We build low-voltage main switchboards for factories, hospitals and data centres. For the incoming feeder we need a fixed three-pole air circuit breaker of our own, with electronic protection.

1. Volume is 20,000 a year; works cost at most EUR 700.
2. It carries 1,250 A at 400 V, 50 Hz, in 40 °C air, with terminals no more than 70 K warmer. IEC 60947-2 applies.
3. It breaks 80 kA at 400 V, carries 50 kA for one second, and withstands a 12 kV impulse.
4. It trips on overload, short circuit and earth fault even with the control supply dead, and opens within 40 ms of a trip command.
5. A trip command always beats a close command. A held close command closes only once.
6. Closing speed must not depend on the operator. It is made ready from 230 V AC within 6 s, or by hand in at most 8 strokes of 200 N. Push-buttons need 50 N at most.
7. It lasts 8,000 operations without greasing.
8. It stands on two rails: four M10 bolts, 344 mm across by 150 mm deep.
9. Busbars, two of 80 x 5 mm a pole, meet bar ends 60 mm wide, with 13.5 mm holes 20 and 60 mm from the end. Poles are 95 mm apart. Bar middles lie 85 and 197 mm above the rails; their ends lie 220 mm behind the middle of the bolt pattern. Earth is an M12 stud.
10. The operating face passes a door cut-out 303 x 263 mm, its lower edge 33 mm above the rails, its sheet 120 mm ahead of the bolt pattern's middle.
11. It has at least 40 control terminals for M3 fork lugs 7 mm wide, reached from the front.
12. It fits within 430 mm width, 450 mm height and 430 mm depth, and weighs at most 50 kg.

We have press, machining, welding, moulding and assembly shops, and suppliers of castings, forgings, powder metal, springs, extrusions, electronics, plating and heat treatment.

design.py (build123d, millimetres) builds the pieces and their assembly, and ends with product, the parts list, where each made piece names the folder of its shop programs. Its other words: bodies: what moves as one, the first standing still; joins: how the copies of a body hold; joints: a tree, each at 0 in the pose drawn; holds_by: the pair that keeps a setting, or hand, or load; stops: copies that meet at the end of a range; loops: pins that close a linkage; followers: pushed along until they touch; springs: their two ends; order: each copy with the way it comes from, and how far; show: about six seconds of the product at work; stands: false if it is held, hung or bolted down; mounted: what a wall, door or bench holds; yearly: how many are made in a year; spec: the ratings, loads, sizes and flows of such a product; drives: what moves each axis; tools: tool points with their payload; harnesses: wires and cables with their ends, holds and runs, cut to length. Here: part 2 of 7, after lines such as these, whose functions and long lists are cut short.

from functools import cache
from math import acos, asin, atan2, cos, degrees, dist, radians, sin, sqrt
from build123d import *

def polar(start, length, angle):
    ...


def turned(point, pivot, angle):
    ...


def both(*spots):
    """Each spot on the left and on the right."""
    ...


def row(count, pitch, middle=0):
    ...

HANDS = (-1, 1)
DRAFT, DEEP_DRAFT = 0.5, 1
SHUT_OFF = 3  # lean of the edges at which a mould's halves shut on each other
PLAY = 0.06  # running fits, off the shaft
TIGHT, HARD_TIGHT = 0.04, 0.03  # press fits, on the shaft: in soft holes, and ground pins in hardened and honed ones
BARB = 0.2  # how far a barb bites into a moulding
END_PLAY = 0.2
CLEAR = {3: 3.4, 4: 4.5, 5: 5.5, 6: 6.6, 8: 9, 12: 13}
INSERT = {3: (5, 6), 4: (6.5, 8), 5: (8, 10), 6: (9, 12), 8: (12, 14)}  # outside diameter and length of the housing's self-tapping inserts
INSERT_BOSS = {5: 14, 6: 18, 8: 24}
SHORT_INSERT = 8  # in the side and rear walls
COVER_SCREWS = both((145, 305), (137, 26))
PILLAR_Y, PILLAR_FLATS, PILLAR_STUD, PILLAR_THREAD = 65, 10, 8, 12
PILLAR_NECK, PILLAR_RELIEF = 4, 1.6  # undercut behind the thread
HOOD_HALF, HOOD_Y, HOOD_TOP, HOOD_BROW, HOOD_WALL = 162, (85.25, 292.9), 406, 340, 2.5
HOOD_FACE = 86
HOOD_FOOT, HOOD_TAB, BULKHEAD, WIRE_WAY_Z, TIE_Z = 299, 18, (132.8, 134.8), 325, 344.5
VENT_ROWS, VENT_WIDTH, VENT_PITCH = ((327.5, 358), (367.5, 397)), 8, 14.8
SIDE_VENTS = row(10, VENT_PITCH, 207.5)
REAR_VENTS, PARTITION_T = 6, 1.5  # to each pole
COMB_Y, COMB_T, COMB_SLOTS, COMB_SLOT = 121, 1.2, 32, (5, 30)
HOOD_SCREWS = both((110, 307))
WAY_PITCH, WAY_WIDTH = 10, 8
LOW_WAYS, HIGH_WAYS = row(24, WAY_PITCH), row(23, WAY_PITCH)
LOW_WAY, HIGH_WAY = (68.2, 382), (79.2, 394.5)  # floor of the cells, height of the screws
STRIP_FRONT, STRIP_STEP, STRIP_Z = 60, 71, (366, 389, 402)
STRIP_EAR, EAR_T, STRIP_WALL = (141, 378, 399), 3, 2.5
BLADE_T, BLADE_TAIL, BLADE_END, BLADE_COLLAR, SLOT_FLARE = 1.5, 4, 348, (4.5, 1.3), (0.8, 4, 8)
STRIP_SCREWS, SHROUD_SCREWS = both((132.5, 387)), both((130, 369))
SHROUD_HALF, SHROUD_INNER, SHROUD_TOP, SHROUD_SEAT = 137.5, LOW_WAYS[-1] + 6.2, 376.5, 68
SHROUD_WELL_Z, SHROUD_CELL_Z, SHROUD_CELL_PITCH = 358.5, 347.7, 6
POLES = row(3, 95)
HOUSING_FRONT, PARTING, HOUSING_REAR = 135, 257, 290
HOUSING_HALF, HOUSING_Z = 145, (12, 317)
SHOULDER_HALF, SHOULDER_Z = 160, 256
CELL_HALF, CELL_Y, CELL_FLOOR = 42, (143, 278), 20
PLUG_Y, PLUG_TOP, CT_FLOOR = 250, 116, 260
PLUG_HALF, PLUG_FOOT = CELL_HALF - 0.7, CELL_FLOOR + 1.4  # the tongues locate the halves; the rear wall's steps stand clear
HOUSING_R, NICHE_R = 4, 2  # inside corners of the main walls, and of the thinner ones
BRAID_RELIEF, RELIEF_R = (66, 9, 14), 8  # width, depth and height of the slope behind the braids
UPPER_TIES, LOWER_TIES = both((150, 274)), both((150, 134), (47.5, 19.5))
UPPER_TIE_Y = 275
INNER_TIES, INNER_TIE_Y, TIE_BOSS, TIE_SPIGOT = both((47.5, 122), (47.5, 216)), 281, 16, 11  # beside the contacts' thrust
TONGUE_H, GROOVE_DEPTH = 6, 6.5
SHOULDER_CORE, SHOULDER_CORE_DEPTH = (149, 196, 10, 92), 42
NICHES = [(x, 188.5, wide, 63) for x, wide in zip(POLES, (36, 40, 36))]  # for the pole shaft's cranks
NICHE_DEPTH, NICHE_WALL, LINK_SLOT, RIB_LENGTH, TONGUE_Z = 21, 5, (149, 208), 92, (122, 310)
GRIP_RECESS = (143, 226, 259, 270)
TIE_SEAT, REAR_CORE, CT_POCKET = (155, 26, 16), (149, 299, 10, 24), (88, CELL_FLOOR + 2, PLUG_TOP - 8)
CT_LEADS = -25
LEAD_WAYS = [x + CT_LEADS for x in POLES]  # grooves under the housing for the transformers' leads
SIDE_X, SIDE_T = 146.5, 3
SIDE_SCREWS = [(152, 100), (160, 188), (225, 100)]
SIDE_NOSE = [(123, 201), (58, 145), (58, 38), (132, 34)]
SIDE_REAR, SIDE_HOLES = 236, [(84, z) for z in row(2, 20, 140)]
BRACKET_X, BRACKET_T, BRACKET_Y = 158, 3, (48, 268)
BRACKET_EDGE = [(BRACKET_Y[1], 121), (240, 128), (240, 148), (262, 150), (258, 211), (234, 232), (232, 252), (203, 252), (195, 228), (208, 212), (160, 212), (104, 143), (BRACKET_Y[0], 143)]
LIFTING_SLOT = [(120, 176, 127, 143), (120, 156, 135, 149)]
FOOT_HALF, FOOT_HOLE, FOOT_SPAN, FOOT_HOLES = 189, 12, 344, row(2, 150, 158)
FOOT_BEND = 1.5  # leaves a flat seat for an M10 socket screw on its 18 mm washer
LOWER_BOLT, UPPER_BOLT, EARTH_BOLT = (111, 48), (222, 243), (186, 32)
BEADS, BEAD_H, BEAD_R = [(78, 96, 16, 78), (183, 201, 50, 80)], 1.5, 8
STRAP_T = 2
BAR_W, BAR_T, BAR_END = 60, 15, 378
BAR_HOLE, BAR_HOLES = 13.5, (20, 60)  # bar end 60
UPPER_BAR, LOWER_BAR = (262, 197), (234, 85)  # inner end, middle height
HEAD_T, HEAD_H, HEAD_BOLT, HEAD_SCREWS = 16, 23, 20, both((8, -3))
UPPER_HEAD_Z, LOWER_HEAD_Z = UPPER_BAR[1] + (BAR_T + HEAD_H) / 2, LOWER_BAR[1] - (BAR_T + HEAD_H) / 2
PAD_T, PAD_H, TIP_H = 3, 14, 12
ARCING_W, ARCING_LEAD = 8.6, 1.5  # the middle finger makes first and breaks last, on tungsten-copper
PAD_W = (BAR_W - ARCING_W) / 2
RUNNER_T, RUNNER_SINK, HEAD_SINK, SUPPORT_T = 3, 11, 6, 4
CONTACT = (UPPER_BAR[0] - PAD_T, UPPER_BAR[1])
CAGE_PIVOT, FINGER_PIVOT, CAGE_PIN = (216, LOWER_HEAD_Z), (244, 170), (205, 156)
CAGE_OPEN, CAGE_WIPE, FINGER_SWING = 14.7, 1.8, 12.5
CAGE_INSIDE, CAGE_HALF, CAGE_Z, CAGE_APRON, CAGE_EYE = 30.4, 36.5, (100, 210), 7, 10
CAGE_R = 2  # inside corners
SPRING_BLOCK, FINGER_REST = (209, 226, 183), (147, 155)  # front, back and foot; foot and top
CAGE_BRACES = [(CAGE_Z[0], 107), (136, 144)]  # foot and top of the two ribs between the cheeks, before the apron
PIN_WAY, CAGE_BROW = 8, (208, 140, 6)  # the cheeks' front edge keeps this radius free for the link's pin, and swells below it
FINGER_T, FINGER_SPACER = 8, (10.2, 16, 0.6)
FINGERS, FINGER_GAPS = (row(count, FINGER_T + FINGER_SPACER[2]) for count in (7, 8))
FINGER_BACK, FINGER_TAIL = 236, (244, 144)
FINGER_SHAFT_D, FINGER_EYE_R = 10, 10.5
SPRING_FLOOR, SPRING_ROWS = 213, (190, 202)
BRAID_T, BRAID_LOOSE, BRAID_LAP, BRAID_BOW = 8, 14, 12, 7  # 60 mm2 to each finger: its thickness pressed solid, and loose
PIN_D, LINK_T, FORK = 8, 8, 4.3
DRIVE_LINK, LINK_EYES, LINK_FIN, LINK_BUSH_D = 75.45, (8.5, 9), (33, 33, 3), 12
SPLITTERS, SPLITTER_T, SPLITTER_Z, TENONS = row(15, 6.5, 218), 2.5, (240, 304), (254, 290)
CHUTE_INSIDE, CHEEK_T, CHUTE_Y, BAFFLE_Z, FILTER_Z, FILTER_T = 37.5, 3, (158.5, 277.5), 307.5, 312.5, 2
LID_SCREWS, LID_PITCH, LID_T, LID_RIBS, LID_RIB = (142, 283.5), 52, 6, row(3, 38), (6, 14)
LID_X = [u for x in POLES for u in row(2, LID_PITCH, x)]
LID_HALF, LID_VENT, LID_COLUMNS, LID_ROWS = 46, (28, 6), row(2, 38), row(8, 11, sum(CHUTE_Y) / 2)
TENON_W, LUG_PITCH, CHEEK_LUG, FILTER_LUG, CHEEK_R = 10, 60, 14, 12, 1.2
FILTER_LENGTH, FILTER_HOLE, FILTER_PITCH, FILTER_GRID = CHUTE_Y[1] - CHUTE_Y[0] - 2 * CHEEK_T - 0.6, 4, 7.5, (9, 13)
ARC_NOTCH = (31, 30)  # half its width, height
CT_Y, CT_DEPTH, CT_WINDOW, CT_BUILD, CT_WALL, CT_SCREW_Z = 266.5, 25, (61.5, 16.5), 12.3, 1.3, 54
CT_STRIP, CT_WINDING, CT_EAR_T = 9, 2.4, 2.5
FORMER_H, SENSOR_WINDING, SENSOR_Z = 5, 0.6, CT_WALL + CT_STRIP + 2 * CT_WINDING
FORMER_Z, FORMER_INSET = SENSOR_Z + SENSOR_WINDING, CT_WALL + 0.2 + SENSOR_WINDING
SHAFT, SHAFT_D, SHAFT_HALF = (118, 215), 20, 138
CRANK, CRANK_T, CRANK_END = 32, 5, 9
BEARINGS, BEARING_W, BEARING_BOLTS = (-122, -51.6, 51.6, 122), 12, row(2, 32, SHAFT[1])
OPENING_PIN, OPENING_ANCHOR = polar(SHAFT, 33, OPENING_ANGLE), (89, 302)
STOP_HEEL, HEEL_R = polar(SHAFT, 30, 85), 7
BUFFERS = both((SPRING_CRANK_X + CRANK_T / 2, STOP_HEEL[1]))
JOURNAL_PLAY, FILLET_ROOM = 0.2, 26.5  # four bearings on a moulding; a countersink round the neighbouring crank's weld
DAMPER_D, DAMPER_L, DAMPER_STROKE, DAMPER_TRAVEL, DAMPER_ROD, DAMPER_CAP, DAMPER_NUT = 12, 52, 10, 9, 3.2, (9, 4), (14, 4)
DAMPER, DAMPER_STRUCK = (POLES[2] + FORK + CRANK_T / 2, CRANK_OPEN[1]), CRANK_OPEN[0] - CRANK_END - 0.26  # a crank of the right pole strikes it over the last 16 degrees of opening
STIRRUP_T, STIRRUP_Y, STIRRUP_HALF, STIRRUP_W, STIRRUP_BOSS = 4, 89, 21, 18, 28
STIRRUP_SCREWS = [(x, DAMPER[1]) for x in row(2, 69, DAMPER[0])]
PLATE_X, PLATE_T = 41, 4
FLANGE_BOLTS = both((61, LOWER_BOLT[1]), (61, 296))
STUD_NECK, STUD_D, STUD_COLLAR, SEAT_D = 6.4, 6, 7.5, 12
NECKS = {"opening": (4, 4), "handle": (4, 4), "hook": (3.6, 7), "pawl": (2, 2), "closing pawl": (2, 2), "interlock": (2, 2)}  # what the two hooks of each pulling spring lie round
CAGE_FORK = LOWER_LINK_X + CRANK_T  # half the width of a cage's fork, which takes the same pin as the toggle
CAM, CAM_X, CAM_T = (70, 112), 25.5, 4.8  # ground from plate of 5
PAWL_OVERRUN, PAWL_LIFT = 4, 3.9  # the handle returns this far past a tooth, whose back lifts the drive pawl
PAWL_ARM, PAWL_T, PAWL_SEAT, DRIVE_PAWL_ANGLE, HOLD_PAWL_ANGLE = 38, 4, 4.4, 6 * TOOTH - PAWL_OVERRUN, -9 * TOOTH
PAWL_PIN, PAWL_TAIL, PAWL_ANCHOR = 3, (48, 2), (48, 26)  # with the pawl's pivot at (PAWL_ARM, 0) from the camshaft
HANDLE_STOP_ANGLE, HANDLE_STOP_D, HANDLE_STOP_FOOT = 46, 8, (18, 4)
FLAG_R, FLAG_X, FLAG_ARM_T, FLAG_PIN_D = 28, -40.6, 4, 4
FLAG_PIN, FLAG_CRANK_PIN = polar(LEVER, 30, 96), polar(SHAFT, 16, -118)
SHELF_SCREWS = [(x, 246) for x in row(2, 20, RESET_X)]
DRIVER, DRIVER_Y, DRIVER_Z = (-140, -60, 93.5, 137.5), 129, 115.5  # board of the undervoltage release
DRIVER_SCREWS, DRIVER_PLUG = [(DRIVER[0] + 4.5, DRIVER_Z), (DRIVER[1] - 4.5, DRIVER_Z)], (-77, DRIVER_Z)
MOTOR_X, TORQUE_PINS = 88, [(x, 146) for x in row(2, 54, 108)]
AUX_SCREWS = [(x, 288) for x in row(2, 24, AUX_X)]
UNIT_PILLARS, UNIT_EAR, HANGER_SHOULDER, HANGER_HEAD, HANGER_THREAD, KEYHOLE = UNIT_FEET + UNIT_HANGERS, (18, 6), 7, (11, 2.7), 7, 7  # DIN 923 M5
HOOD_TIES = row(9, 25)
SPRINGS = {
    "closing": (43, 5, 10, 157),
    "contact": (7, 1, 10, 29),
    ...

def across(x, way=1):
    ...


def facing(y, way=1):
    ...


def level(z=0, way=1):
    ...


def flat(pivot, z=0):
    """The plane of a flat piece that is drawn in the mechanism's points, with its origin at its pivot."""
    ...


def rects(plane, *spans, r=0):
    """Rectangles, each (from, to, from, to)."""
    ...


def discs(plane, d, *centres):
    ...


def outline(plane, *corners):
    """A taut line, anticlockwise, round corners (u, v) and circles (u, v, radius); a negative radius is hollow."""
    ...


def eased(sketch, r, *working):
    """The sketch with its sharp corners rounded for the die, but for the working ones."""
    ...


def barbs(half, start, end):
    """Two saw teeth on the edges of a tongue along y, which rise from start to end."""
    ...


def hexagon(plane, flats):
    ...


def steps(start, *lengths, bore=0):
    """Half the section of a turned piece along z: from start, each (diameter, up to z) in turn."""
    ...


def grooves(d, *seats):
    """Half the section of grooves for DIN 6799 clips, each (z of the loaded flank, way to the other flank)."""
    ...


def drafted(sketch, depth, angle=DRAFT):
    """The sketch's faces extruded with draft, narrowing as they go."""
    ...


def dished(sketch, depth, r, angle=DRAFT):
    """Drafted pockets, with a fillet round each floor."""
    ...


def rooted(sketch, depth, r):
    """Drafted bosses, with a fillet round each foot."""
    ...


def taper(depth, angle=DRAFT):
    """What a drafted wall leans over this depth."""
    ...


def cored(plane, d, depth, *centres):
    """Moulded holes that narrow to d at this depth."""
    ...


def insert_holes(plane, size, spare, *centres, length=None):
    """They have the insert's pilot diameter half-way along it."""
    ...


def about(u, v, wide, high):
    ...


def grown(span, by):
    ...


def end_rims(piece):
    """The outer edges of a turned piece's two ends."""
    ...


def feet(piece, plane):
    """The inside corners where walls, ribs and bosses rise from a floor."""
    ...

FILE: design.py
def make_hood():
    wall, foot, rim, tab = HOOD_WALL, level(HOOD_FOOT), HOUSING_Z[1], HOOD_SCREWS[1][0]
    plan, eaves, beyond = (-HOOD_HALF, HOOD_HALF, *HOOD_Y), HOOD_TOP - wall, HOOD_HALF + 5
    with BuildPart() as rooms:  # terminal room, wire way behind the comb, and a gas room for each pole behind a closed bulkhead
        add(drafted(rects(foot, grown(plan, -wall), r=3), eaves - HOOD_FOOT, DEEP_DRAFT))
        add(drafted(rects(foot, (-beyond, beyond, COMB_Y, COMB_Y + COMB_T), (-beyond, beyond, *BULKHEAD)), HOOD_TOP - HOOD_FOOT, -DRAFT), mode=Mode.SUBTRACT)
        add(drafted(rects(foot, *[(*row(2, PARTITION_T, x), sum(BULKHEAD) / 2, HOOD_Y[1]) for x in row(2, POLES[2])]), HOOD_TOP - HOOD_FOOT, -DRAFT), mode=Mode.SUBTRACT)
        fillet([edge for edge in rooms.edges().filter_by_position(Axis.Z, HOOD_FOOT + 1, eaves - 1) if abs(edge.center().X) < POLES[2] or abs(edge.center().Y - COMB_Y) < 20], wall / 2)
        fillet(rooms.edges().group_by(Axis.Z)[-1], 0.7)
    with BuildPart() as hood:
        add(drafted(rects(foot, plan, r=4.5), HOOD_TOP - HOOD_FOOT, DEEP_DRAFT))
        fillet(hood.faces().sort_by(Axis.Z)[-1].edges(), 2)
        add(rooms.part, mode=Mode.SUBTRACT)
        way = BULKHEAD[0] - 0.5
        extrude(rects(across(0), (0, COMB_Y - 0.5, HOOD_FOOT, HOOD_BROW), (0, way, HOOD_FOOT, WIRE_WAY_Z)), beyond, both=True, mode=Mode.SUBTRACT)
        add(drafted(rects(level(rim), *[about(x, COMB_Y, COMB_SLOT[0], 6) for x in row(COMB_SLOTS, WAY_PITCH)]), COMB_SLOT[1]), mode=Mode.SUBTRACT)
        # four tabs reach down over the housing
        inner, outer = row(2, HOOD_TAB, tab)
        add(drafted(rects(foot, *[(*gap, 0, HOOD_Y[1] + 5) for gap in ((-beyond, -outer), (-inner, inner), (outer, beyond))]), rim - HOOD_FOOT), mode=Mode.SUBTRACT)
        extrude(discs(facing(COMB_Y), CLEAR[5], *HOOD_SCREWS), HOOD_Y[1], mode=Mode.SUBTRACT)
        for hand in HANDS:
            vents = [(*row(2, VENT_WIDTH, y), *z) for y in SIDE_VENTS for z in VENT_ROWS]
            extrude(rects(across(hand * HOOD_HALF, -hand), (0, way, HOOD_FOOT, HOOD_BROW), *vents), 2 * wall, mode=Mode.SUBTRACT)
        vents = [(*row(2, VENT_WIDTH, u), *z) for x in POLES for u in row(REAR_VENTS, VENT_PITCH, x) for z in (VENT_ROWS[1:] if x else VENT_ROWS)]
        extrude(rects(facing(HOOD_Y[1], -1), *vents), 2 * wall, mode=Mode.SUBTRACT)
        # square seat of the secondary block
        extrude(rects(facing(HOOD_FACE), (-SHROUD_HALF, SHROUD_HALF, HOOD_BROW, STRIP_EAR[2])), 1.5)
        extrude(rects(facing(HOOD_FACE, -1), (-SHROUD_HALF - 0.5, SHROUD_HALF + 0.5, HOOD_BROW, STRIP_Z[2])), 1, mode=Mode.SUBTRACT)
        extrude(discs(facing(HOOD_Y[0]), CLEAR[5], *STRIP_SCREWS), 2 * wall, mode=Mode.SUBTRACT)
        extrude(discs(facing(HOOD_Y[0]), CLEAR[3], *SHROUD_SCREWS, *[(x, TIE_Z) for x in HOOD_TIES]), 2 * wall, mode=Mode.SUBTRACT)
    return hood.part


def behind_brow(z):
    """The inner face of the hood's front wall at this height."""
    return HOOD_Y[0] + HOOD_WALL + taper(z - HOOD_FOOT, DEEP_DRAFT)


def make_terminal_strip():
    (foot, step, top), wall = STRIP_Z, STRIP_WALL
    low, high = LOW_WAYS[-1] + 6, HIGH_WAYS[-1] + 6
    back = facing(HOOD_FACE, -1)
    with BuildPart() as strip:
        add(drafted(rects(back, (-low, low, foot, step)), HOOD_FACE - STRIP_FRONT))
        add(drafted(rects(back, (-high, high, step - 1, top)), HOOD_FACE - STRIP_STEP))
        extrude(rects(back, (-STRIP_EAR[0], *STRIP_EAR), r=2), EAR_T)
        # cored from behind
        for span, floor in (((-low, low, foot, step), LOW_WAY[0] + 0.5), ((1 - low, low - 1, foot + 1, foot + 11), STRIP_FRONT), ((-high, high, step - wall, top), HIGH_WAY[0] + 0.5)):
            add(drafted(rects(back, grown(span, -wall), r=1), HOOD_FACE - floor - wall), mode=Mode.SUBTRACT)
            fillet(feet(strip, facing(floor + wall)), 0.7)
        for ways, (floor, z), front in ((LOW_WAYS, LOW_WAY, STRIP_FRONT), (HIGH_WAYS, HIGH_WAY, STRIP_STEP)):
            add(drafted(rects(facing(front), *[about(x, z + 2.4, WAY_WIDTH, 15) for x in ways], r=0.7), floor - front), mode=Mode.SUBTRACT)
            add(drafted(rects(facing(floor), *[about(x, z + 3.4, BLADE_COLLAR[0] + 0.4, 12) for x in ways], r=1.5), BLADE_COLLAR[1] + 0.1), mode=Mode.SUBTRACT)
            extrude(discs(facing(floor), CLEAR[3], *[(x, z) for x in ways]), 4, mode=Mode.SUBTRACT)
            slots = [about(x, floor - BLADE_T / 2, BLADE_TAIL, BLADE_T) for x in ways]  # tight under the cells, flared in the foot
            extrude(rects(level(foot), *slots), z - foot, mode=Mode.SUBTRACT)
            add(drafted(rects(level(foot), *[grown(slot, SLOT_FLARE[0]) for slot in slots]), *SLOT_FLARE[1:]), mode=Mode.SUBTRACT)
        extrude(discs(back, CLEAR[5], *STRIP_SCREWS), EAR_T, mode=Mode.SUBTRACT)
    return strip.part


def shroud_hollow():
    """The room behind the shroud's face, between its two end blocks."""
    return drafted(rects(facing(HOOD_FACE, -1), (-SHROUD_INNER - 2.5, SHROUD_INNER + 2.5, 0, STRIP_Z[0] + 2), r=2), HOOD_FACE - STRIP_FRONT - STRIP_WALL, SHUT_OFF)


def make_terminal_shroud():
    x, z = SHROUD_SCREWS[1]
    inner, depth, front, back = SHROUD_INNER, HOOD_FACE - STRIP_FRONT, facing(STRIP_FRONT), facing(HOOD_FACE, -1)
    with BuildPart() as shroud:
        add(drafted(outline(back, (inner, HOOD_BROW), (SHROUD_HALF, HOOD_BROW), (SHROUD_HALF, SHROUD_TOP), (inner + 5, SHROUD_TOP), (inner, SHROUD_TOP - 4.5)), depth))
        extrude(rects(front, (0, inner + 1, HOOD_BROW + 0.3, STRIP_Z[0] - 0.2)), STRIP_WALL)
        # cored from behind, along its inner flank and under the screw's seat
        add(shroud_hollow(), mode=Mode.SUBTRACT)
        add(drafted(rects(back, about(x + 0.5, z + 0.7, 10.4, 10), r=1), HOOD_FACE - SHROUD_SEAT - 2), mode=Mode.SUBTRACT)
        add(drafted(outline(front, (x - 4.5, z - 4), (x + 4.5, z - 4), (x, z, 4.2)), SHROUD_SEAT - STRIP_FRONT), mode=Mode.SUBTRACT)
        add(drafted(discs(front, 8.5, (x, SHROUD_WELL_Z)), depth - STRIP_WALL), mode=Mode.SUBTRACT)
        add(drafted(rects(front, *[about(u, SHROUD_CELL_Z, 4.2, 10) for u in row(2, SHROUD_CELL_PITCH, x)], r=1), depth - STRIP_WALL), mode=Mode.SUBTRACT)
        fillet(feet(shroud, facing(HOOD_FACE - STRIP_WALL, -1)), 0.7)
        extrude(discs(front, CLEAR[3], (x, z)), depth, mode=Mode.SUBTRACT)
        mirror(about=Plane.YZ)
    return shroud.part


def make_blade(length):
    """A secondary terminal: a head with an extruded thread, and a barbed tail with a solder eye."""
    with BuildPart() as blade:
        extrude(rects(level(), about(0, 0, WAY_WIDTH - 0.6, 10), (*row(2, BLADE_TAIL), -length, 0), r=0.8) + barbs(BLADE_TAIL / 2, -7.5, -6), BLADE_T)
        extrude(discs(level(), BLADE_COLLAR[0]), -BLADE_COLLAR[1])
        extrude(discs(level(), 3), BLADE_T, both=True, mode=Mode.SUBTRACT)
        extrude(discs(level(), 1.5, (0, 3 - length)), BLADE_T, mode=Mode.SUBTRACT)
    return blade.part


def make_short_blade():
    return make_blade(LOW_WAY[1] - BLADE_END)


def make_long_blade():
    return make_blade(HIGH_WAY[1] - BLADE_END)


# Housing and what carries it
FRONT_INSERTS = {
    5: COVER_SCREWS + UNIT_PILLARS + HOOD_SCREWS + SHELF_SCREWS + AUX_SCREWS + STIRRUP_SCREWS,
    6: [(x, z) for x in BEARINGS for z in BEARING_BOLTS] + TORQUE_PINS,
    8: FLANGE_BOLTS,
}
TONGUES = [(*row(2, 4, x), *TONGUE_Z) for x in row(2, POLES[2])]


def housing_blank(way, depth, lug):
    """Body, shoulders and tie lugs of one half, from the parting."""
    parting, (x, z) = facing(PARTING, way), LOWER_TIES[1]
    body = drafted(rects(parting, (-HOUSING_HALF, HOUSING_HALF, *HOUSING_Z), r=3), depth)
    shoulders = drafted(rects(parting, (-SHOULDER_HALF, SHOULDER_HALF, SHOULDER_Z, HOUSING_Z[1]), r=2), depth)
    return body + shoulders + drafted(rects(parting, about(0, z, 2 * x + 14, 14), r=2), lug)


def lead_ways(face):
    depth = abs(face.origin.Y - PARTING)
    return drafted(rects(face, *[grown(about(x, HOUSING_Z[0], 6, 9), taper(depth)) for x in LEAD_WAYS]), depth)


def tongues(depth, play=0):
    """The rear half's tongues between the poles; they widen into a sleeve round each inner tie bolt."""
    parting = facing(PARTING, -1)
    return drafted(rects(parting, *[grown(span, play) for span in TONGUES]), depth) + drafted(discs(parting, TIE_SPIGOT + 2 * play, *INNER_TIES), depth)


def make_front_housing():
    parting, front, inner = facing(PARTING, -1), facing(HOUSING_FRONT), facing(CELL_Y[0])
    top = HOUSING_Z[1]
    with BuildPart() as housing:
        add(housing_blank(-1, PARTING - HOUSING_FRONT, 18))
        extrude(rects(level(top, -1), (2 - SHOULDER_HALF, SHOULDER_HALF - 2, HOUSING_FRONT, PARTING)), 3)  # level seat of lids and hood
        add(dished(rects(parting, *[(x - CELL_HALF, x + CELL_HALF, CELL_FLOOR, top + 10) for x in POLES], r=8), PARTING - CELL_Y[0], HOUSING_R), mode=Mode.SUBTRACT)
        for size, spots in FRONT_INSERTS.items():
            add(drafted(discs(inner, INSERT_BOSS[size], *spots), INSERT[size][1]))
        # a niche for each pair of cranks, with a slot for the drive link
        add(rooted(rects(inner, *[grown(about(*niche), NICHE_WALL) for niche in NICHES], r=6), HOUSING_FRONT + NICHE_DEPTH + NICHE_WALL - CELL_Y[0], NICHE_R))
        add(drafted(rects(inner, *[about(x, LINK_SLOT[0], LINK_T + 2 * NICHE_WALL, 2 * NICHE_WALL) for x in POLES]), HOUSING_FRONT + NICHE_DEPTH + NICHE_WALL - CELL_Y[0]))
        add(dished(rects(front, *[about(*niche) for niche in NICHES], r=3), NICHE_DEPTH, NICHE_R), mode=Mode.SUBTRACT)
        add(drafted(rects(front, *[(*row(2, LINK_T + 1.5, x), *LINK_SLOT) for x in POLES]), NICHE_DEPTH + NICHE_WALL + 1), mode=Mode.SUBTRACT)
        add(drafted(rects(inner, *[(x - 7, x + 7, top - 16, top) for x in LID_X]), 6))
        add(drafted(discs(inner, TIE_BOSS + 2 * taper(PARTING - CELL_Y[0]), *INNER_TIES), PARTING - CELL_Y[0]))
        add(drafted(rects(inner, *[about(u, SPLITTER_Z[0] - 6.9, 8, 6) for x in POLES for u in row(2, 2 * CELL_HALF, x)]), RIB_LENGTH))  # ledges of the chutes
        for hand in HANDS:
            # pads of the side plate, backed by ribs; boss of the bracket; lifting recess; cored shoulder
            for y, z in SIDE_SCREWS[1:]:
                add(drafted(rects(inner, about(hand * (POLES[2] + CELL_HALF), z, 9, 18)), y + 10 - CELL_Y[0]))
            extrude(discs(across(hand * SIDE_X, -hand), 18, *SIDE_SCREWS), 3)
            add(drafted(discs(across(hand * (HOUSING_HALF - 2), hand), 22, UPPER_BOLT), BRACKET_X - HOUSING_HALF + 2))
            add(insert_holes(across(hand * SIDE_X, -hand), 6, 1, *SIDE_SCREWS, length=SHORT_INSERT), mode=Mode.SUBTRACT)
            add(insert_holes(across(hand * BRACKET_X, -hand), 8, 2, UPPER_BOLT), mode=Mode.SUBTRACT)
            add(drafted(rects(across(hand * SHOULDER_HALF, -hand), GRIP_RECESS, r=2), 3.5, 5), mode=Mode.SUBTRACT)
            add(dished(rects(level(top, -1), about(hand * SHOULDER_CORE[0], *SHOULDER_CORE[1:]), r=3), SHOULDER_CORE_DEPTH, NICHE_R), mode=Mode.SUBTRACT)
        add(drafted(discs(facing(HOUSING_FRONT, -1), 10, *DRIVER_SCREWS), HOUSING_FRONT - DRIVER_Y))
        add(insert_holes(facing(DRIVER_Y), 3, 2, *DRIVER_SCREWS), mode=Mode.SUBTRACT)
        for size, spots in FRONT_INSERTS.items():
            add(insert_holes(front, size, 4, *spots), mode=Mode.SUBTRACT)
        add(cored(front, 5.9, 5, *BUFFERS), mode=Mode.SUBTRACT)
        add(lead_ways(front), mode=Mode.SUBTRACT)
        add(insert_holes(parting, 6, 4, *UPPER_TIES, *LOWER_TIES), mode=Mode.SUBTRACT)
        add(insert_holes(level(top, -1), 4, 4, *[(x, LID_SCREWS[0]) for x in LID_X]), mode=Mode.SUBTRACT)
        add(tongues(GROOVE_DEPTH, 0.2), mode=Mode.SUBTRACT)
        add(insert_holes(facing(PARTING - GROOVE_DEPTH, -1), 6, 4, *INNER_TIES), mode=Mode.SUBTRACT)
    return housing.part


def braid_relief(x):
    """A rounded slope on the wall's step; the braids pass it with 2 to spare as the contacts close."""
    wide, deep, high = BRAID_RELIEF
    plane, foot, brow = across(x), (PLUG_Y, PLUG_TOP - high), (PLUG_Y + deep, PLUG_TOP + taper(deep))
    clear = [(brow[0] + RELIEF_R, brow[1]), (brow[0] + RELIEF_R, PLUG_TOP + 2), (PLUG_Y - 2, PLUG_TOP + 2), (PLUG_Y - 2, foot[1] - RELIEF_R), (PLUG_Y, foot[1] - RELIEF_R)]
    slope = eased(outline(plane, foot, brow, *clear), RELIEF_R, *[plane.from_local_coords(corner) for corner in clear])
    return extrude(slope, wide / 2, both=True, mode=Mode.PRIVATE)


def make_rear_housing():
    parting, rear, top = facing(PARTING), facing(HOUSING_REAR, -1), HOUSING_Z[1]
    bolts = [x + hand * HEAD_BOLT for x in POLES for hand in HANDS]
    with BuildPart() as housing:
        add(housing_blank(1, HOUSING_REAR - PARTING, HOUSING_REAR - PARTING))
        extrude(rects(level(top, -1), (2 - SHOULDER_HALF, SHOULDER_HALF - 2, PARTING, HOUSING_REAR)), 3)
        add(dished(rects(parting, *[(x - CELL_HALF, x + CELL_HALF, PLUG_TOP, top + 10) for x in POLES], r=3), CELL_Y[1] - PARTING, NICHE_R), mode=Mode.SUBTRACT)
        # below, the wall steps into the front half and leaves pockets for the transformers
        add(drafted(rects(facing(PARTING, -1), *[(x - PLUG_HALF, x + PLUG_HALF, PLUG_FOOT, PLUG_TOP - 0.3) for x in POLES], r=8), PARTING - PLUG_Y))
        add(drafted(discs(facing(CELL_Y[1], -1), TIE_BOSS + 2 * taper(CELL_Y[1] - PARTING), *INNER_TIES), CELL_Y[1] - PARTING))
        add([braid_relief(x) for x in POLES], mode=Mode.SUBTRACT)
        add(tongues(TONGUE_H))
        add(dished(rects(rear, *[(*row(2, CT_POCKET[0], x), *CT_POCKET[1:]) for x in POLES], r=12), HOUSING_REAR - CT_FLOOR, HOUSING_R), mode=Mode.SUBTRACT)
        posts = [(x, CT_SCREW_Z) for x in POLES]
        add(rooted(discs(facing(CT_FLOOR), 16, *posts), CT_Y - CT_FLOOR, NICHE_R))
        add(insert_holes(facing(CT_Y, -1), 5, 3, *posts, length=SHORT_INSERT), mode=Mode.SUBTRACT)
        for z, head_z, wall_y in ((UPPER_BAR[1], UPPER_HEAD_Z, HOUSING_REAR), (LOWER_BAR[1], LOWER_HEAD_Z, CT_FLOOR)):
            add(drafted(rects(facing(wall_y, -1), *[about(x, z, BAR_W + 0.8, BAR_T + 0.8) for x in POLES]), 13), mode=Mode.SUBTRACT)
            add(cored(facing(wall_y, -1), CLEAR[6], 13, *[(x, head_z) for x in bolts]), mode=Mode.SUBTRACT)
        # seats of the tie bolts; cored shoulders
        add(drafted(rects(rear, *[about(x, UPPER_TIES[0][1], *size) for x, *size in both(TIE_SEAT)], r=3), HOUSING_REAR - UPPER_TIE_Y), mode=Mode.SUBTRACT)
        add(dished(rects(rear, *[about(*core) for core in both(REAR_CORE)], r=3), 26, NICHE_R), mode=Mode.SUBTRACT)
        add(lead_ways(rear), mode=Mode.SUBTRACT)
        add(drafted(rects(rear, *[about(x, CELL_FLOOR, 9, 20) for x in LEAD_WAYS]), 8), mode=Mode.SUBTRACT)
        for seat, ties in ((UPPER_TIE_Y, UPPER_TIES), (HOUSING_REAR, LOWER_TIES)):
            add(cored(facing(seat, -1), 6.4, seat - PARTING, *ties), mode=Mode.SUBTRACT)
        add(cored(rear, 13, HOUSING_REAR - INNER_TIE_Y, *INNER_TIES), mode=Mode.SUBTRACT)
        add(cored(facing(INNER_TIE_Y, -1), 6.4, INNER_TIE_Y - PARTING + TONGUE_H, *INNER_TIES), mode=Mode.SUBTRACT)
        add(insert_holes(rear, 5, 1, *HOOD_SCREWS, length=SHORT_INSERT), mode=Mode.SUBTRACT)
        add(insert_holes(level(top, -1), 4, 4, *[(x, LID_SCREWS[1]) for x in LID_X]), mode=Mode.SUBTRACT)
    return housing.part


def make_side_plate():
    plane = flat(LOWER_BOLT)
    with BuildPart() as plate:
        extrude(outline(plane, *SIDE_NOSE, (SIDE_REAR, SIDE_NOSE[-1][1]), (SIDE_REAR, SIDE_NOSE[0][1])), SIDE_T)
        fillet(plate.edges().filter_by(Axis.Z), 2)
        extrude(discs(plane, CLEAR[6], *SIDE_SCREWS, *SIDE_HOLES), SIDE_T, mode=Mode.SUBTRACT)
        extrude(discs(plane, CLEAR[8], LOWER_BOLT), SIDE_T, mode=Mode.SUBTRACT)
    return plate.part


@cache
def make_right_bracket():
    t, (front, rear) = BRACKET_T, BRACKET_Y
    web, face = across(BRACKET_X), BRACKET_X + t
    bend = (face + FOOT_BEND, t + FOOT_BEND)
    with BuildPart() as bracket:
        extrude(outline(web, (front, 2 * t), (rear, 2 * t), *BRACKET_EDGE), t)
        fillet(bracket.edges().filter_by(Axis.X).filter_by_position(Axis.Z, 100, 300), 2)
        extrude(outline(facing(front), (*bend, t + FOOT_BEND), (FOOT_HALF, 0), (FOOT_HALF, t), (*bend, -FOOT_BEND), (face, 3 * t), (BRACKET_X, 3 * t)), rear - front)
        fillet(bracket.edges().filter_by(Axis.Z).group_by(Axis.X)[-1], 3)
        extrude(rects(web, *LIFTING_SLOT, r=1.5), t, mode=Mode.SUBTRACT)
        # stiffening beads
        add(drafted(rects(across(face), *BEADS, r=BEAD_R), BEAD_H, 45))
        add(drafted(rects(web, *BEADS, r=BEAD_R), BEAD_H, 45), mode=Mode.SUBTRACT)
        extrude(discs(web, CLEAR[8], LOWER_BOLT, UPPER_BOLT), t, mode=Mode.SUBTRACT)
        extrude(discs(web, CLEAR[12], EARTH_BOLT), t, mode=Mode.SUBTRACT)
        extrude(discs(level(), FOOT_HOLE, *[(FOOT_SPAN / 2, y) for y in FOOT_HOLES]), t, mode=Mode.SUBTRACT)
    return bracket.part


def make_left_bracket():
    with BuildPart() as bracket:
        mirror(make_right_bracket(), about=Plane.YZ)
    return bracket.part


def make_bracket_spacer():
    with BuildPart() as spacer:
        revolve(steps(0, (18, BRACKET_X - SIDE_X - SIDE_T), bore=CLEAR[8]))
        chamfer(end_rims(spacer), 0.5)
    return spacer.part


def make_earth_strap():
    """Bonds the mechanism's flange to the side plate and bracket, and braces the plate's nose"""
    t, y, (x, _) = STRAP_T, HOUSING_FRONT - PLATE_T, FLANGE_BOLTS[1]
    bend = (SIDE_X - 2 * t, y - 2 * t)
    with BuildPart() as strap:
        extrude(outline(level(), (x - 9, y), (x - 9, y - t), (*bend, -t), (SIDE_X - t, LOWER_BOLT[0] - 10), (SIDE_X, LOWER_BOLT[0] - 10), (*bend, 2 * t)), 9, both=True)
        extrude(discs(facing(y, -1), CLEAR[8], (x, 0)), t, mode=Mode.SUBTRACT)
        extrude(discs(across(SIDE_X, -1), CLEAR[8], (LOWER_BOLT[0], 0)), t, mode=Mode.SUBTRACT)
    return strap.part


def make_pillar():
    length = HOUSING_FRONT - PILLAR_Y
    with BuildPart() as pillar:
        extrude(hexagon(level(), PILLAR_FLATS), length)
        revolve(steps(-PILLAR_STUD, (5, -PILLAR_RELIEF), (PILLAR_NECK, 0)))
        extrude(discs(level(length, -1), 5), PILLAR_THREAD, mode=Mode.SUBTRACT)
    return pillar.part


# Pins, studs and springs that several modules share
def make_clip_pin(grip):
    """A link pin with a clip groove on each side of its grip."""
    seat = grip / 2 + END_PLAY
    with BuildPart() as pin:
        Cylinder((PIN_D - PLAY) / 2, 2 * seat + 5)
        chamfer(end_rims(pin), 0.5)
        revolve(grooves(7, (seat, 1), (-seat, -1)), mode=Mode.SUBTRACT)
    return pin.part


def make_spring(kind, fitted):
    outer, wire, _, _ = SPRINGS[kind]
    with BuildPart() as spring:
        revolve(steps(0, (outer, fitted), bore=outer - 2 * wire))
    return spring.part


def make_hooked_spring(kind, start, end):
    outer, wire, _, _ = SPRINGS[kind]
    fitted, mean = dist(start, end) + sum(NECKS[kind]) / 2 + wire, outer - wire
    outside, inside = (outline(facing(0), (0, mean / 2, r), (0, fitted - mean / 2, r)) for r in (outer / 2 - 0.1, outer / 2 - wire))
    with BuildPart() as spring:
        extrude((outside - inside) & rects(facing(0), (-outer, outer, 0, mean), (-outer, outer, fitted - mean, fitted)), wire / 2, both=True)
        revolve(steps(mean, (outer, fitted - mean), bore=outer - 2 * wire))
    return spring.part


def make_spring_stud():
    with BuildPart() as stud:
        revolve(steps(-PLATE_T, (STUD_D + TIGHT, 0), (STUD_COLLAR, STUD_NECK - 1.2), (NECKS["opening"][0], STUD_NECK + 1.2), (STUD_COLLAR, STUD_NECK + 2.5)))
        chamfer(end_rims(stud)[0], 0.4)
    return stud.part


# Poles
def make_terminal(inner_end):
    length = BAR_END - inner_end
    with BuildPart() as bar:
        extrude(rects(facing(0), about(0, 0, BAR_W, BAR_T)), length)
        extrude(discs(level(), BAR_HOLE, *[(0, length - y) for y in BAR_HOLES]), BAR_T, both=True, mode=Mode.SUBTRACT)
    return bar.part


def make_upper_terminal():
    return make_terminal(UPPER_BAR[0])


def make_lower_terminal():
    return make_terminal(LOWER_BAR[0])


def make_terminal_head():
    """Brazed to a terminal's inner end; bolted to the rear wall, it carries the arc runner or the pivot support."""
    with BuildPart() as head:
        extrude(rects(facing(0), about(0, 0, BAR_W, HEAD_H)), HEAD_T)
        extrude(discs(facing(0), 6, *both((HEAD_BOLT, 0))), HEAD_T, mode=Mode.SUBTRACT)
        with Locations(*[fore(0, spot) for spot in HEAD_SCREWS]):
            CounterSinkHole(5 / 2, HEAD_SINK / 2, HEAD_T, 90)  # the runner's screws bear on the runner alone
    return head.part


def make_pad(wide):
    with BuildPart() as pad:
        extrude(rects(facing(0), about(0, 0, wide, PAD_H), r=1), PAD_T)
    return pad.part


def make_fixed_contact():
    return make_pad(PAD_W)


def make_arcing_contact():
    return make_pad(ARCING_W)


def make_arc_runner(countersunk=True):
    """Its screws lie flush, so that the arc runs over them."""
    t = RUNNER_T
    with BuildPart() as runner:
        extrude(outline(across(0), (-t, -11), (0, -11), (t, 15, -t), (5, 28, 2 * t), (5 + 2 * t, 86), (5 + t, 86), (5, 28, -t), (t, 15, 2 * t)), BAR_W / 2, both=True)
        # it narrows toward its tip, which keeps the arc in the middle of the chute
        extrude(outline(facing(0), (-BAR_W / 2, -12), (BAR_W / 2, -12), (BAR_W / 2 - 20, 40, 20), (6, 78, 8), (-6, 78, 8), (20 - BAR_W / 2, 40, 20)), 15, both=True, mode=Mode.INTERSECT)
        extrude(discs(facing(-t), CLEAR[5], *HEAD_SCREWS), t, mode=Mode.SUBTRACT)
        if countersunk:
            with Locations(*[fore(-t, spot) for spot in HEAD_SCREWS]):
                CounterSinkHole(CLEAR[5] / 2, RUNNER_SINK / 2, t, 90)
    return runner.part


def make_pivot_support():
    t, half, reach = SUPPORT_T, CAGE_INSIDE - END_PLAY, LOWER_BAR[0] - CAGE_PIVOT[0]
    left, right, end = (2 * t - half, -2 * t), (half - 2 * t, -2 * t), -reach - 10
    with BuildPart() as support:
        extrude(outline(level(), (*right, 2 * t), (*left, 2 * t), (-half, end), (t - half, end), (*left, -t), (*right, -t), (half - t, end), (half, end)), 11, both=True)
        fillet(support.edges().filter_by(Axis.X).group_by(Axis.Y)[0], 8)
        extrude(discs(across(0), PIN_D + 0.1, (-reach, 0)), half, both=True, mode=Mode.SUBTRACT)
        extrude(discs(facing(-t), CLEAR[5], *HEAD_SCREWS), t, mode=Mode.SUBTRACT)
    return support.part

def make_contact_cage(reamed=True):
    """Parted through its pivot; the three cross holes are reamed after moulding."""
    (foot, top), (front, back, block), parting = CAGE_Z, SPRING_BLOCK, CAGE_PIVOT[0]
    cheeks = [(hand * CAGE_INSIDE, hand * CAGE_HALF, 0, top) for hand in HANDS]
    cheek = outline(
        across(0), (*CAGE_PIVOT, CAGE_EYE), (*FINGER_PIVOT, CAGE_EYE + 2), (FINGER_BACK + CAGE_EYE, top),
        (CAGE_PIN[0] + PIN_WAY, top), (*CAGE_PIN, -PIN_WAY), CAGE_BROW)
    lug = outline(across(0), *[(parting, z) for z in row(2, 66, CAGE_PIN[1])], (*CAGE_PIN, CAGE_EYE))
    with BuildPart() as fork:
        add(drafted(rects(facing(parting, -1), *[(hand * FORK, hand * CAGE_FORK, foot, top) for hand in HANDS]), 22))
        extrude(lug, CAGE_HALF, both=True, mode=Mode.INTERSECT)
    with BuildPart() as cage:
        for way in HANDS:
            add(drafted(rects(facing(parting, way), *cheeks), 40))
        add(drafted(rects(facing(parting, -1), *[(-CAGE_HALF, CAGE_HALF, *span) for span in CAGE_BRACES]), 22))
        extrude(cheek, CAGE_HALF + 1, both=True, mode=Mode.INTERSECT)
        # apron, the rib that the fingers' tails rest on, and the block that houses the springs
        for span, way, depth in ((CAGE_Z, 1, CAGE_APRON), (FINGER_REST, 1, FINGER_BACK - parting), ((block, top), 1, back - parting), ((block, top), -1, parting - front)):
            add(drafted(rects(facing(parting, way), (-CAGE_HALF, CAGE_HALF, *span)), depth))
        fillet(feet(cage, facing(parting + CAGE_APRON)) + feet(cage, facing(back)), CAGE_R)
        add(fork.part)
        fillet(feet(cage, facing(parting, -1)), CAGE_R)
        add(cored(facing(back + CAGE_R, -1), SPRINGS["contact"][0] + 0.2, back + CAGE_R - SPRING_FLOOR, *[(x, z) for x in FINGERS for z in SPRING_ROWS]), mode=Mode.SUBTRACT)
        if reamed:
            extrude(discs(across(0), PIN_D, CAGE_PIVOT, CAGE_PIN) + discs(across(0), FINGER_SHAFT_D, FINGER_PIVOT), CAGE_HALF, both=True, mode=Mode.SUBTRACT)
    return cage.part


def make_headed_shaft(d, groove):
    seat = CAGE_HALF + END_PLAY
    with BuildPart() as shaft:
        revolve(steps(-seat - 2.8, (d - PLAY, CAGE_HALF), (d + 3, CAGE_HALF + 2.5)))
        chamfer(end_rims(shaft), 0.5)
        revolve(grooves(groove, (-seat, -1)), mode=Mode.SUBTRACT)
    return shaft.part


def make_cage_shaft():
    return make_headed_shaft(PIN_D, 7)


def make_finger_shaft():
    return make_headed_shaft(FINGER_SHAFT_D, 9)


def make_contact_finger():
    """A step in its tail takes the braid; its horn hands the arc to the runner. Its pivot lies so high that a fault current presses it home."""
    plane, (face, z), (tail, foot) = flat(FINGER_PIVOT), CONTACT, FINGER_TAIL
    step = [(FINGER_BACK, foot), FINGER_TAIL, (tail, foot + BRAID_LAP + 2), (251, foot + BRAID_LAP + 4)]
    seat, horn = [(face - PAD_T, v) for v in row(2, PAD_H, z)], [(252, 209), (face - 4.1, 224, 4), (231, 225, 3)]
    below, above = row(2, 26, FINGER_PIVOT[1])
    back = [(FINGER_BACK, 214), (FINGER_BACK, above), (*FINGER_PIVOT, FINGER_EYE_R), (FINGER_BACK, below)]
    with BuildPart() as finger:
        extrude(eased(outline(plane, *step, (*FINGER_PIVOT, FINGER_EYE_R), *seat, *horn, *back), 1.6), FINGER_T / 2, both=True)
        extrude(discs(plane, FINGER_SHAFT_D + 0.1, FINGER_PIVOT), FINGER_T, both=True, mode=Mode.SUBTRACT)
    return finger.part


def make_finger_spacer():
    """One on each side of every finger keeps it before its springs and on its own pad; the pack floats 0.2 each way."""
    return make_ring(*FINGER_SPACER)


def swung_open(point):
    return turned(point, CAGE_PIVOT, CAGE_OPEN)


BRAID_FOOT = (LOWER_BAR[0] - BRAID_T / 2, LOWER_BAR[1] + BAR_T / 2)
BRAID_HEAD = swung_open((FINGER_TAIL[0] + BRAID_T / 2, FINGER_TAIL[1]))


def make_braid():
    """Its foot is pressed solid and laps the lower terminal's end; the loose bow is slack for the stroke."""
    bow = (BRAID_FOOT[0] + BRAID_BOW, (BRAID_FOOT[1] + BRAID_HEAD[1]) / 2)
    with BuildPart() as braid:
        with BuildSketch(flat(BRAID_FOOT)):
            with BuildLine():
                front, back = (
                    Spline(polar(BRAID_FOOT, way * BRAID_T / 2, 0), polar(bow, way * BRAID_LOOSE / 2, 0), polar(BRAID_HEAD, way * BRAID_T / 2, CAGE_OPEN),
                           tangents=[(0, 1), polar((0, 0), 1, 90 + CAGE_OPEN)], mode=Mode.PRIVATE) for way in HANDS)
                add([front.edge(), back.edge()])
                Polyline(front @ 0, front @ 0 - (0, BRAID_LAP), back @ 0 - (0, BRAID_LAP), back @ 0)
                Line(back @ 1, front @ 1)
            make_face()
        extrude(amount=FINGER_T / 2, both=True)
    return braid.part


def make_braid_end():
    """The braid's other pressed end, which laps the finger's tail and goes with it."""
    with BuildPart() as end:
        extrude(rects(facing(0), about(0, 0, BRAID_T, FINGER_T)), BRAID_LAP)
    return end.part


def make_tip(lead):
    with BuildPart() as tip:
        with BuildSketch():
            with BuildLine():
                crown = ThreePointArc((lead - 1.2, -TIP_H / 2), (lead, 0), (lead - 1.2, TIP_H / 2))
                Polyline(crown @ 1, (-PAD_T, TIP_H / 2), (-PAD_T, -TIP_H / 2), crown @ 0)
            make_face()
        extrude(amount=FINGER_T / 2, both=True)
    return tip.part


def make_finger_tip():
    return make_tip(0)


def make_arcing_tip():
    return make_tip(ARCING_LEAD)


def make_contact_spring():
    return make_spring("contact", FINGER_BACK - SPRING_FLOOR)


def make_drive_link():
    """Moulded round its two bushes. Its fin shuts the slot in the housing against the arc's gas."""
    with BuildPart() as link:
        for way in HANDS:
            add(drafted(outline(level(0, way), (0, 0, LINK_EYES[0]), (DRIVE_LINK, 0, LINK_EYES[1]), LINK_FIN), LINK_T / 2, 1))
        extrude(discs(level(), LINK_BUSH_D, (0, 0), (DRIVE_LINK, 0)), LINK_T / 2, both=True, mode=Mode.SUBTRACT)
    return link.part


def make_link_bush(stock=0):
    """It spreads the pin's thrust over the drive link's eye."""
    return make_ring(PIN_D - stock, LINK_BUSH_D, LINK_T)


def make_link_pin():
    return make_clip_pin(2 * (FORK + CRANK_T))


# Arc chutes
def make_splitter_plate():
    (foot, top), half = SPLITTER_Z, CHUTE_INSIDE
    plane = flat((0, foot))
    with BuildPart() as plate:
        extrude(outline(plane, (-half, foot), (-ARC_NOTCH[0], foot), (0, foot + ARC_NOTCH[1], -3), (ARC_NOTCH[0], foot), (half, foot), (half, top), (-half, top)), SPLITTER_T / 2, both=True)
        fillet(plate.edges().filter_by(Axis.Z).group_by(Axis.Y)[0] + plate.edges().filter_by(Axis.Z).group_by(Axis.Y)[-1], 1.5)
        extrude(rects(plane, *[about(x, z, 4 * CHEEK_T, TENON_W) for x, z in both(*[(half - CHEEK_T, z) for z in TENONS])]), SPLITTER_T / 2, both=True)
        for turn, z in both(*[(90, z) for z in TENONS]):
            extrude(Pos(Y=z - foot) * Rot(Z=turn) * barbs(TENON_W / 2, -half - CHEEK_T, -half - 1), SPLITTER_T / 2, both=True)
    return plate.part


def make_chute_cheek():
    """Two of these half shells close the chute all round, so that the gas must pass plates, baffle and filter."""
    (front, rear), top, high = CHUTE_Y, HOUSING_Z[1], CHUTE_INSIDE - END_PLAY / 2
    plane, lugs = flat((front, top)), row(2, LUG_PITCH, (front + rear) / 2)
    with BuildPart() as cheek:
        extrude(rects(plane, (front, rear, SPLITTER_Z[0] - 4, top), *[about(y, top, CHEEK_LUG - END_PLAY, 8) for y in lugs], r=1), CHEEK_T)
        add(drafted(rects(flat((front, top), CHEEK_T), (front, rear, SPLITTER_Z[0] - 4, top), r=1), high))
        add(dished(rects(level(CHEEK_T + high, -1), about((rear - front) / 2, 0, rear - front - 2 * (CHEEK_T - taper(high)), top)), high, CHEEK_R), mode=Mode.SUBTRACT)
        slots = [about(y, z, FILTER_LUG, FILTER_T + END_PLAY) for y in lugs for z in (BAFFLE_Z, FILTER_Z)]
        extrude(rects(plane, *[about(y, z, SPLITTER_T + 0.1, TENON_W) for y in SPLITTERS for z in TENONS], *slots), CHEEK_T, mode=Mode.SUBTRACT)
    return cheek.part


def make_chute_filter():
    with BuildPart() as sieve:
        extrude(rects(level(), about(0, 0, 2 * CHUTE_INSIDE, FILTER_LENGTH), *[about(0, y, 2 * (CHUTE_INSIDE + CHEEK_T), FILTER_LUG - END_PLAY) for y in row(2, LUG_PITCH)], r=1), FILTER_T / 2, both=True)
        with Locations((0, FILTER_PITCH / 4)), GridLocations(FILTER_PITCH, FILTER_PITCH, *FILTER_GRID):
            Hole(FILTER_HOLE / 2)
    return sieve.part


def make_chute_baffle():
    """It keeps the arc off the steel filter. It lies turned end for end, so that their holes are staggered."""
    return make_chute_filter()


def make_chute_lid():
    middle = sum(CHUTE_Y) / 2
    with BuildPart() as lid:
        add(drafted(rects(level(), (-LID_HALF, LID_HALF, HOUSING_FRONT + 1, HOUSING_REAR - 1), r=4), LID_T))
        add(drafted(rects(level(LID_T), *[(*row(2, LID_RIB[0], x), LID_SCREWS[0] - 3, LID_SCREWS[1] + 3) for x in LID_RIBS], r=2), LID_RIB[1], 2))
        add(drafted(rects(level(LID_T, -1), *[about(x, y, *LID_VENT) for x in LID_COLUMNS for y in LID_ROWS], r=2), LID_T, 2), mode=Mode.SUBTRACT)
        add(drafted(rects(level(), *[about(x, y, CHEEK_T + 2 * END_PLAY, CHEEK_LUG + END_PLAY) for x in row(2, 2 * CHUTE_INSIDE + CHEEK_T) for y in row(2, LUG_PITCH, middle)]), 4.2), mode=Mode.SUBTRACT)
        add(cored(level(LID_T, -1), CLEAR[5], LID_T, *[(x, y) for x in row(2, LID_PITCH) for y in LID_SCREWS]), mode=Mode.SUBTRACT)
    return lid.part


# Current sensors. An iron-cored transformer feeds the trip unit; behind it an air-cored coil, which cannot saturate, measures.
def transformer_ring(z, inset):
    """The transformer's face, drawn in by inset from its outside and from its window."""
    wide, high = CT_WINDOW
    with BuildSketch(level(z)) as ring:
        RectangleRounded(wide + 2 * (CT_BUILD - inset), high + 2 * (CT_BUILD - inset), CT_BUILD + 1 - inset)
        RectangleRounded(wide + 2 * inset, high + 2 * inset, 1 + inset, mode=Mode.SUBTRACT)
    return ring.sketch


def make_transformer_case():
    window, ear = about(0, 0, *CT_WINDOW), (0, LOWER_BAR[1] - CT_SCREW_Z)
    mouth = level(CT_DEPTH, -1)
    with BuildPart() as case:
        add(drafted(rects(level(), grown(window, CT_BUILD + 0.4), r=CT_BUILD + 1.4), CT_DEPTH))
        extrude(outline(level(), (-12, 18), (12, 18), (*ear, 7)), CT_EAR_T)
        add(drafted(rects(mouth, grown(window, CT_BUILD + 0.2 - CT_WALL), r=CT_BUILD + 1.2 - CT_WALL), CT_DEPTH - CT_WALL), mode=Mode.SUBTRACT)
        add(drafted(rects(level(), grown(window, CT_WALL), r=1 + CT_WALL), CT_DEPTH))
        add(drafted(rects(level(), window, r=1), CT_DEPTH), mode=Mode.SUBTRACT)
        fillet(feet(case, level(CT_WALL)), 0.4)
        extrude(discs(level(), CLEAR[5], ear), CT_EAR_T, mode=Mode.SUBTRACT)
        add(drafted(rects(mouth, about(CT_LEADS, window[3] + CT_BUILD, 5, 6)), CT_DEPTH - SENSOR_Z + 3 * CT_WINDING + 1, 1), mode=Mode.SUBTRACT)  # the leads leave here
    return case.part


def make_transformer_core():
    with BuildPart() as core:
        extrude(transformer_ring(CT_WALL + CT_WINDING, CT_WALL + 0.2 + CT_WINDING), CT_STRIP)
    return core.part


def make_transformer_winding():
    with BuildPart() as winding:
        extrude(transformer_ring(CT_WALL, CT_WALL + 0.2), CT_STRIP + 2 * CT_WINDING)
        extrude(transformer_ring(CT_WALL + CT_WINDING, CT_WALL + 0.2 + CT_WINDING), CT_STRIP, mode=Mode.SUBTRACT)
        extrude(rects(level(CT_DEPTH, -1), (*row(2, 3, CT_LEADS), 0, 30)), CT_DEPTH - CT_WALL - CT_WINDING - CT_STRIP, mode=Mode.SUBTRACT)  # its two ends come out here
    return winding.part


def make_sensor_former():
    with BuildPart() as former:
        extrude(transformer_ring(FORMER_Z, FORMER_INSET), FORMER_H)
    return former.part


def make_sensor_winding():
    """2000 turns, 0.6 uH to the bar: 0.24 V at 1250 A."""
    with BuildPart() as winding:
        extrude(transformer_ring(SENSOR_Z, CT_WALL + 0.2), FORMER_H + 2 * SENSOR_WINDING)
        extrude(transformer_ring(FORMER_Z, FORMER_INSET), FORMER_H, mode=Mode.SUBTRACT)
        extrude(rects(level(FORMER_Z + FORMER_H), (*row(2, 3, CT_LEADS), 0, 30)), SENSOR_WINDING, mode=Mode.SUBTRACT)  # its two ends come out here
    return winding.part


def make_transformer_potting():
    with BuildPart() as potting:
        extrude(transformer_ring(SENSOR_Z + FORMER_H + 2 * SENSOR_WINDING, CT_WALL - 0.17), 3)
    return potting.part


# Pole shaft
def make_pole_shaft(journals=True):
    """Its journals are ground in line once the cranks are welded on."""
    with BuildPart() as shaft:
        Cylinder((SHAFT_D - PLAY) / 2, 2 * SHAFT_HALF)
        chamfer(end_rims(shaft), 1)
        for x in BEARINGS if journals else ():
            start, end = row(2, BEARING_W + 2 * END_PLAY, x)
            revolve(steps(start, (SHAFT_D, end), bore=SHAFT_D - JOURNAL_PLAY), mode=Mode.SUBTRACT)
    return shaft.part


def make_pole_crank():
    with BuildPart() as crank:
        extrude(outline(level(), (0, 0, 15), (CRANK, 0, CRANK_END)), CRANK_T)
        extrude(discs(level(), SHAFT_D) + discs(level(), PIN_D, (CRANK, 0)), CRANK_T, mode=Mode.SUBTRACT)
    return crank.part


def make_spring_crank():
    """Its arm takes an opening spring; its heel lands on the buffer."""
    plane = flat(SHAFT)
    with BuildPart() as crank:
        extrude(outline(plane, (*SHAFT, 15), (*STOP_HEEL, HEEL_R), (*OPENING_PIN, HEEL_R)), CRANK_T)
        extrude(discs(plane, SHAFT_D, SHAFT) + discs(plane, STUD_D, OPENING_PIN), CRANK_T, mode=Mode.SUBTRACT)
    return crank.part


def make_flag_crank():
    plane = flat(SHAFT)
    with BuildPart() as crank:
        extrude(outline(plane, (*SHAFT, 14), (*FLAG_CRANK_PIN, 6)), FLAG_ARM_T)
        extrude(discs(plane, SHAFT_D, SHAFT) + discs(plane, FLAG_PIN_D, FLAG_CRANK_PIN), FLAG_ARM_T, mode=Mode.SUBTRACT)
    return crank.part


def make_bearing_half():
    with BuildPart() as half:
        extrude(rects(level(), (0, HOUSING_FRONT - SHAFT[0], -22, 22), r=1), BEARING_W / 2, both=True)
        extrude(discs(level(), SHAFT_D), BEARING_W, both=True, mode=Mode.SUBTRACT)
        extrude(discs(across(0), CLEAR[6], *[(z - SHAFT[1], 0) for z in BEARING_BOLTS]), 20, mode=Mode.SUBTRACT)
    return half.part


def make_opening_spring():
    return make_hooked_spring("opening", OPENING_PIN, OPENING_ANCHOR)


def make_buffer():
    with BuildPart() as buffer:
        revolve(steps(-4.5, (6 + 2 * BARB, 0), (15, HOUSING_FRONT - STOP_HEEL[0] - HEEL_R)))
        fillet(buffer.edges().sort_by(Axis.Z)[-1], 1.5)
    return buffer.part


def make_damper_stirrup():
    """It straddles the right pole's cranks."""
    t, half, toe = STIRRUP_T, STIRRUP_HALF, STIRRUP_SCREWS[1][0] - DAMPER[0] + 7
    knee, ankle = (half - t, STIRRUP_Y + t), (half + 2 * t, HOUSING_FRONT - 2 * t)
    with BuildPart() as stirrup:
        edge = [(0, STIRRUP_Y - t), (*knee, 2 * t), (*ankle, -t), (toe, HOUSING_FRONT - t), (toe, HOUSING_FRONT), (*ankle, 2 * t), (*knee, -t), (0, STIRRUP_Y)]
        extrude(outline(level(), *edge), STIRRUP_W / 2, both=True)
        mirror(about=Plane.YZ)
        extrude(discs(facing(STIRRUP_Y, -1), STIRRUP_BOSS), t)
        extrude(discs(facing(STIRRUP_Y, -1), DAMPER_D + 0.2), t, mode=Mode.SUBTRACT)
        extrude(discs(facing(HOUSING_FRONT, -1), CLEAR[5], *[(x - DAMPER[0], 0) for x, _ in STIRRUP_SCREWS]), t, mode=Mode.SUBTRACT)
    return stirrup.part


# Mechanism frame
def round_camshaft(point, angle):
    return turned((CAM[0] + point[0], CAM[1] + point[1]), CAM, angle)


HOLD_PAWL, DRIVE_PAWL, HANDLE_STOP = (polar(CAM, PAWL_ARM, angle) for angle in (HOLD_PAWL_ANGLE, DRIVE_PAWL_ANGLE, HANDLE_STOP_ANGLE))
HOLD_ANCHOR, HOLD_TAIL = (round_camshaft(point, HOLD_PAWL_ANGLE) for point in (PAWL_ANCHOR, PAWL_TAIL))
DRIVE_ANCHOR, DRIVE_TAIL = (turned(round_camshaft(point, DRIVE_PAWL_ANGLE), DRIVE_PAWL, -PAWL_LIFT) for point in (PAWL_ANCHOR, PAWL_TAIL))
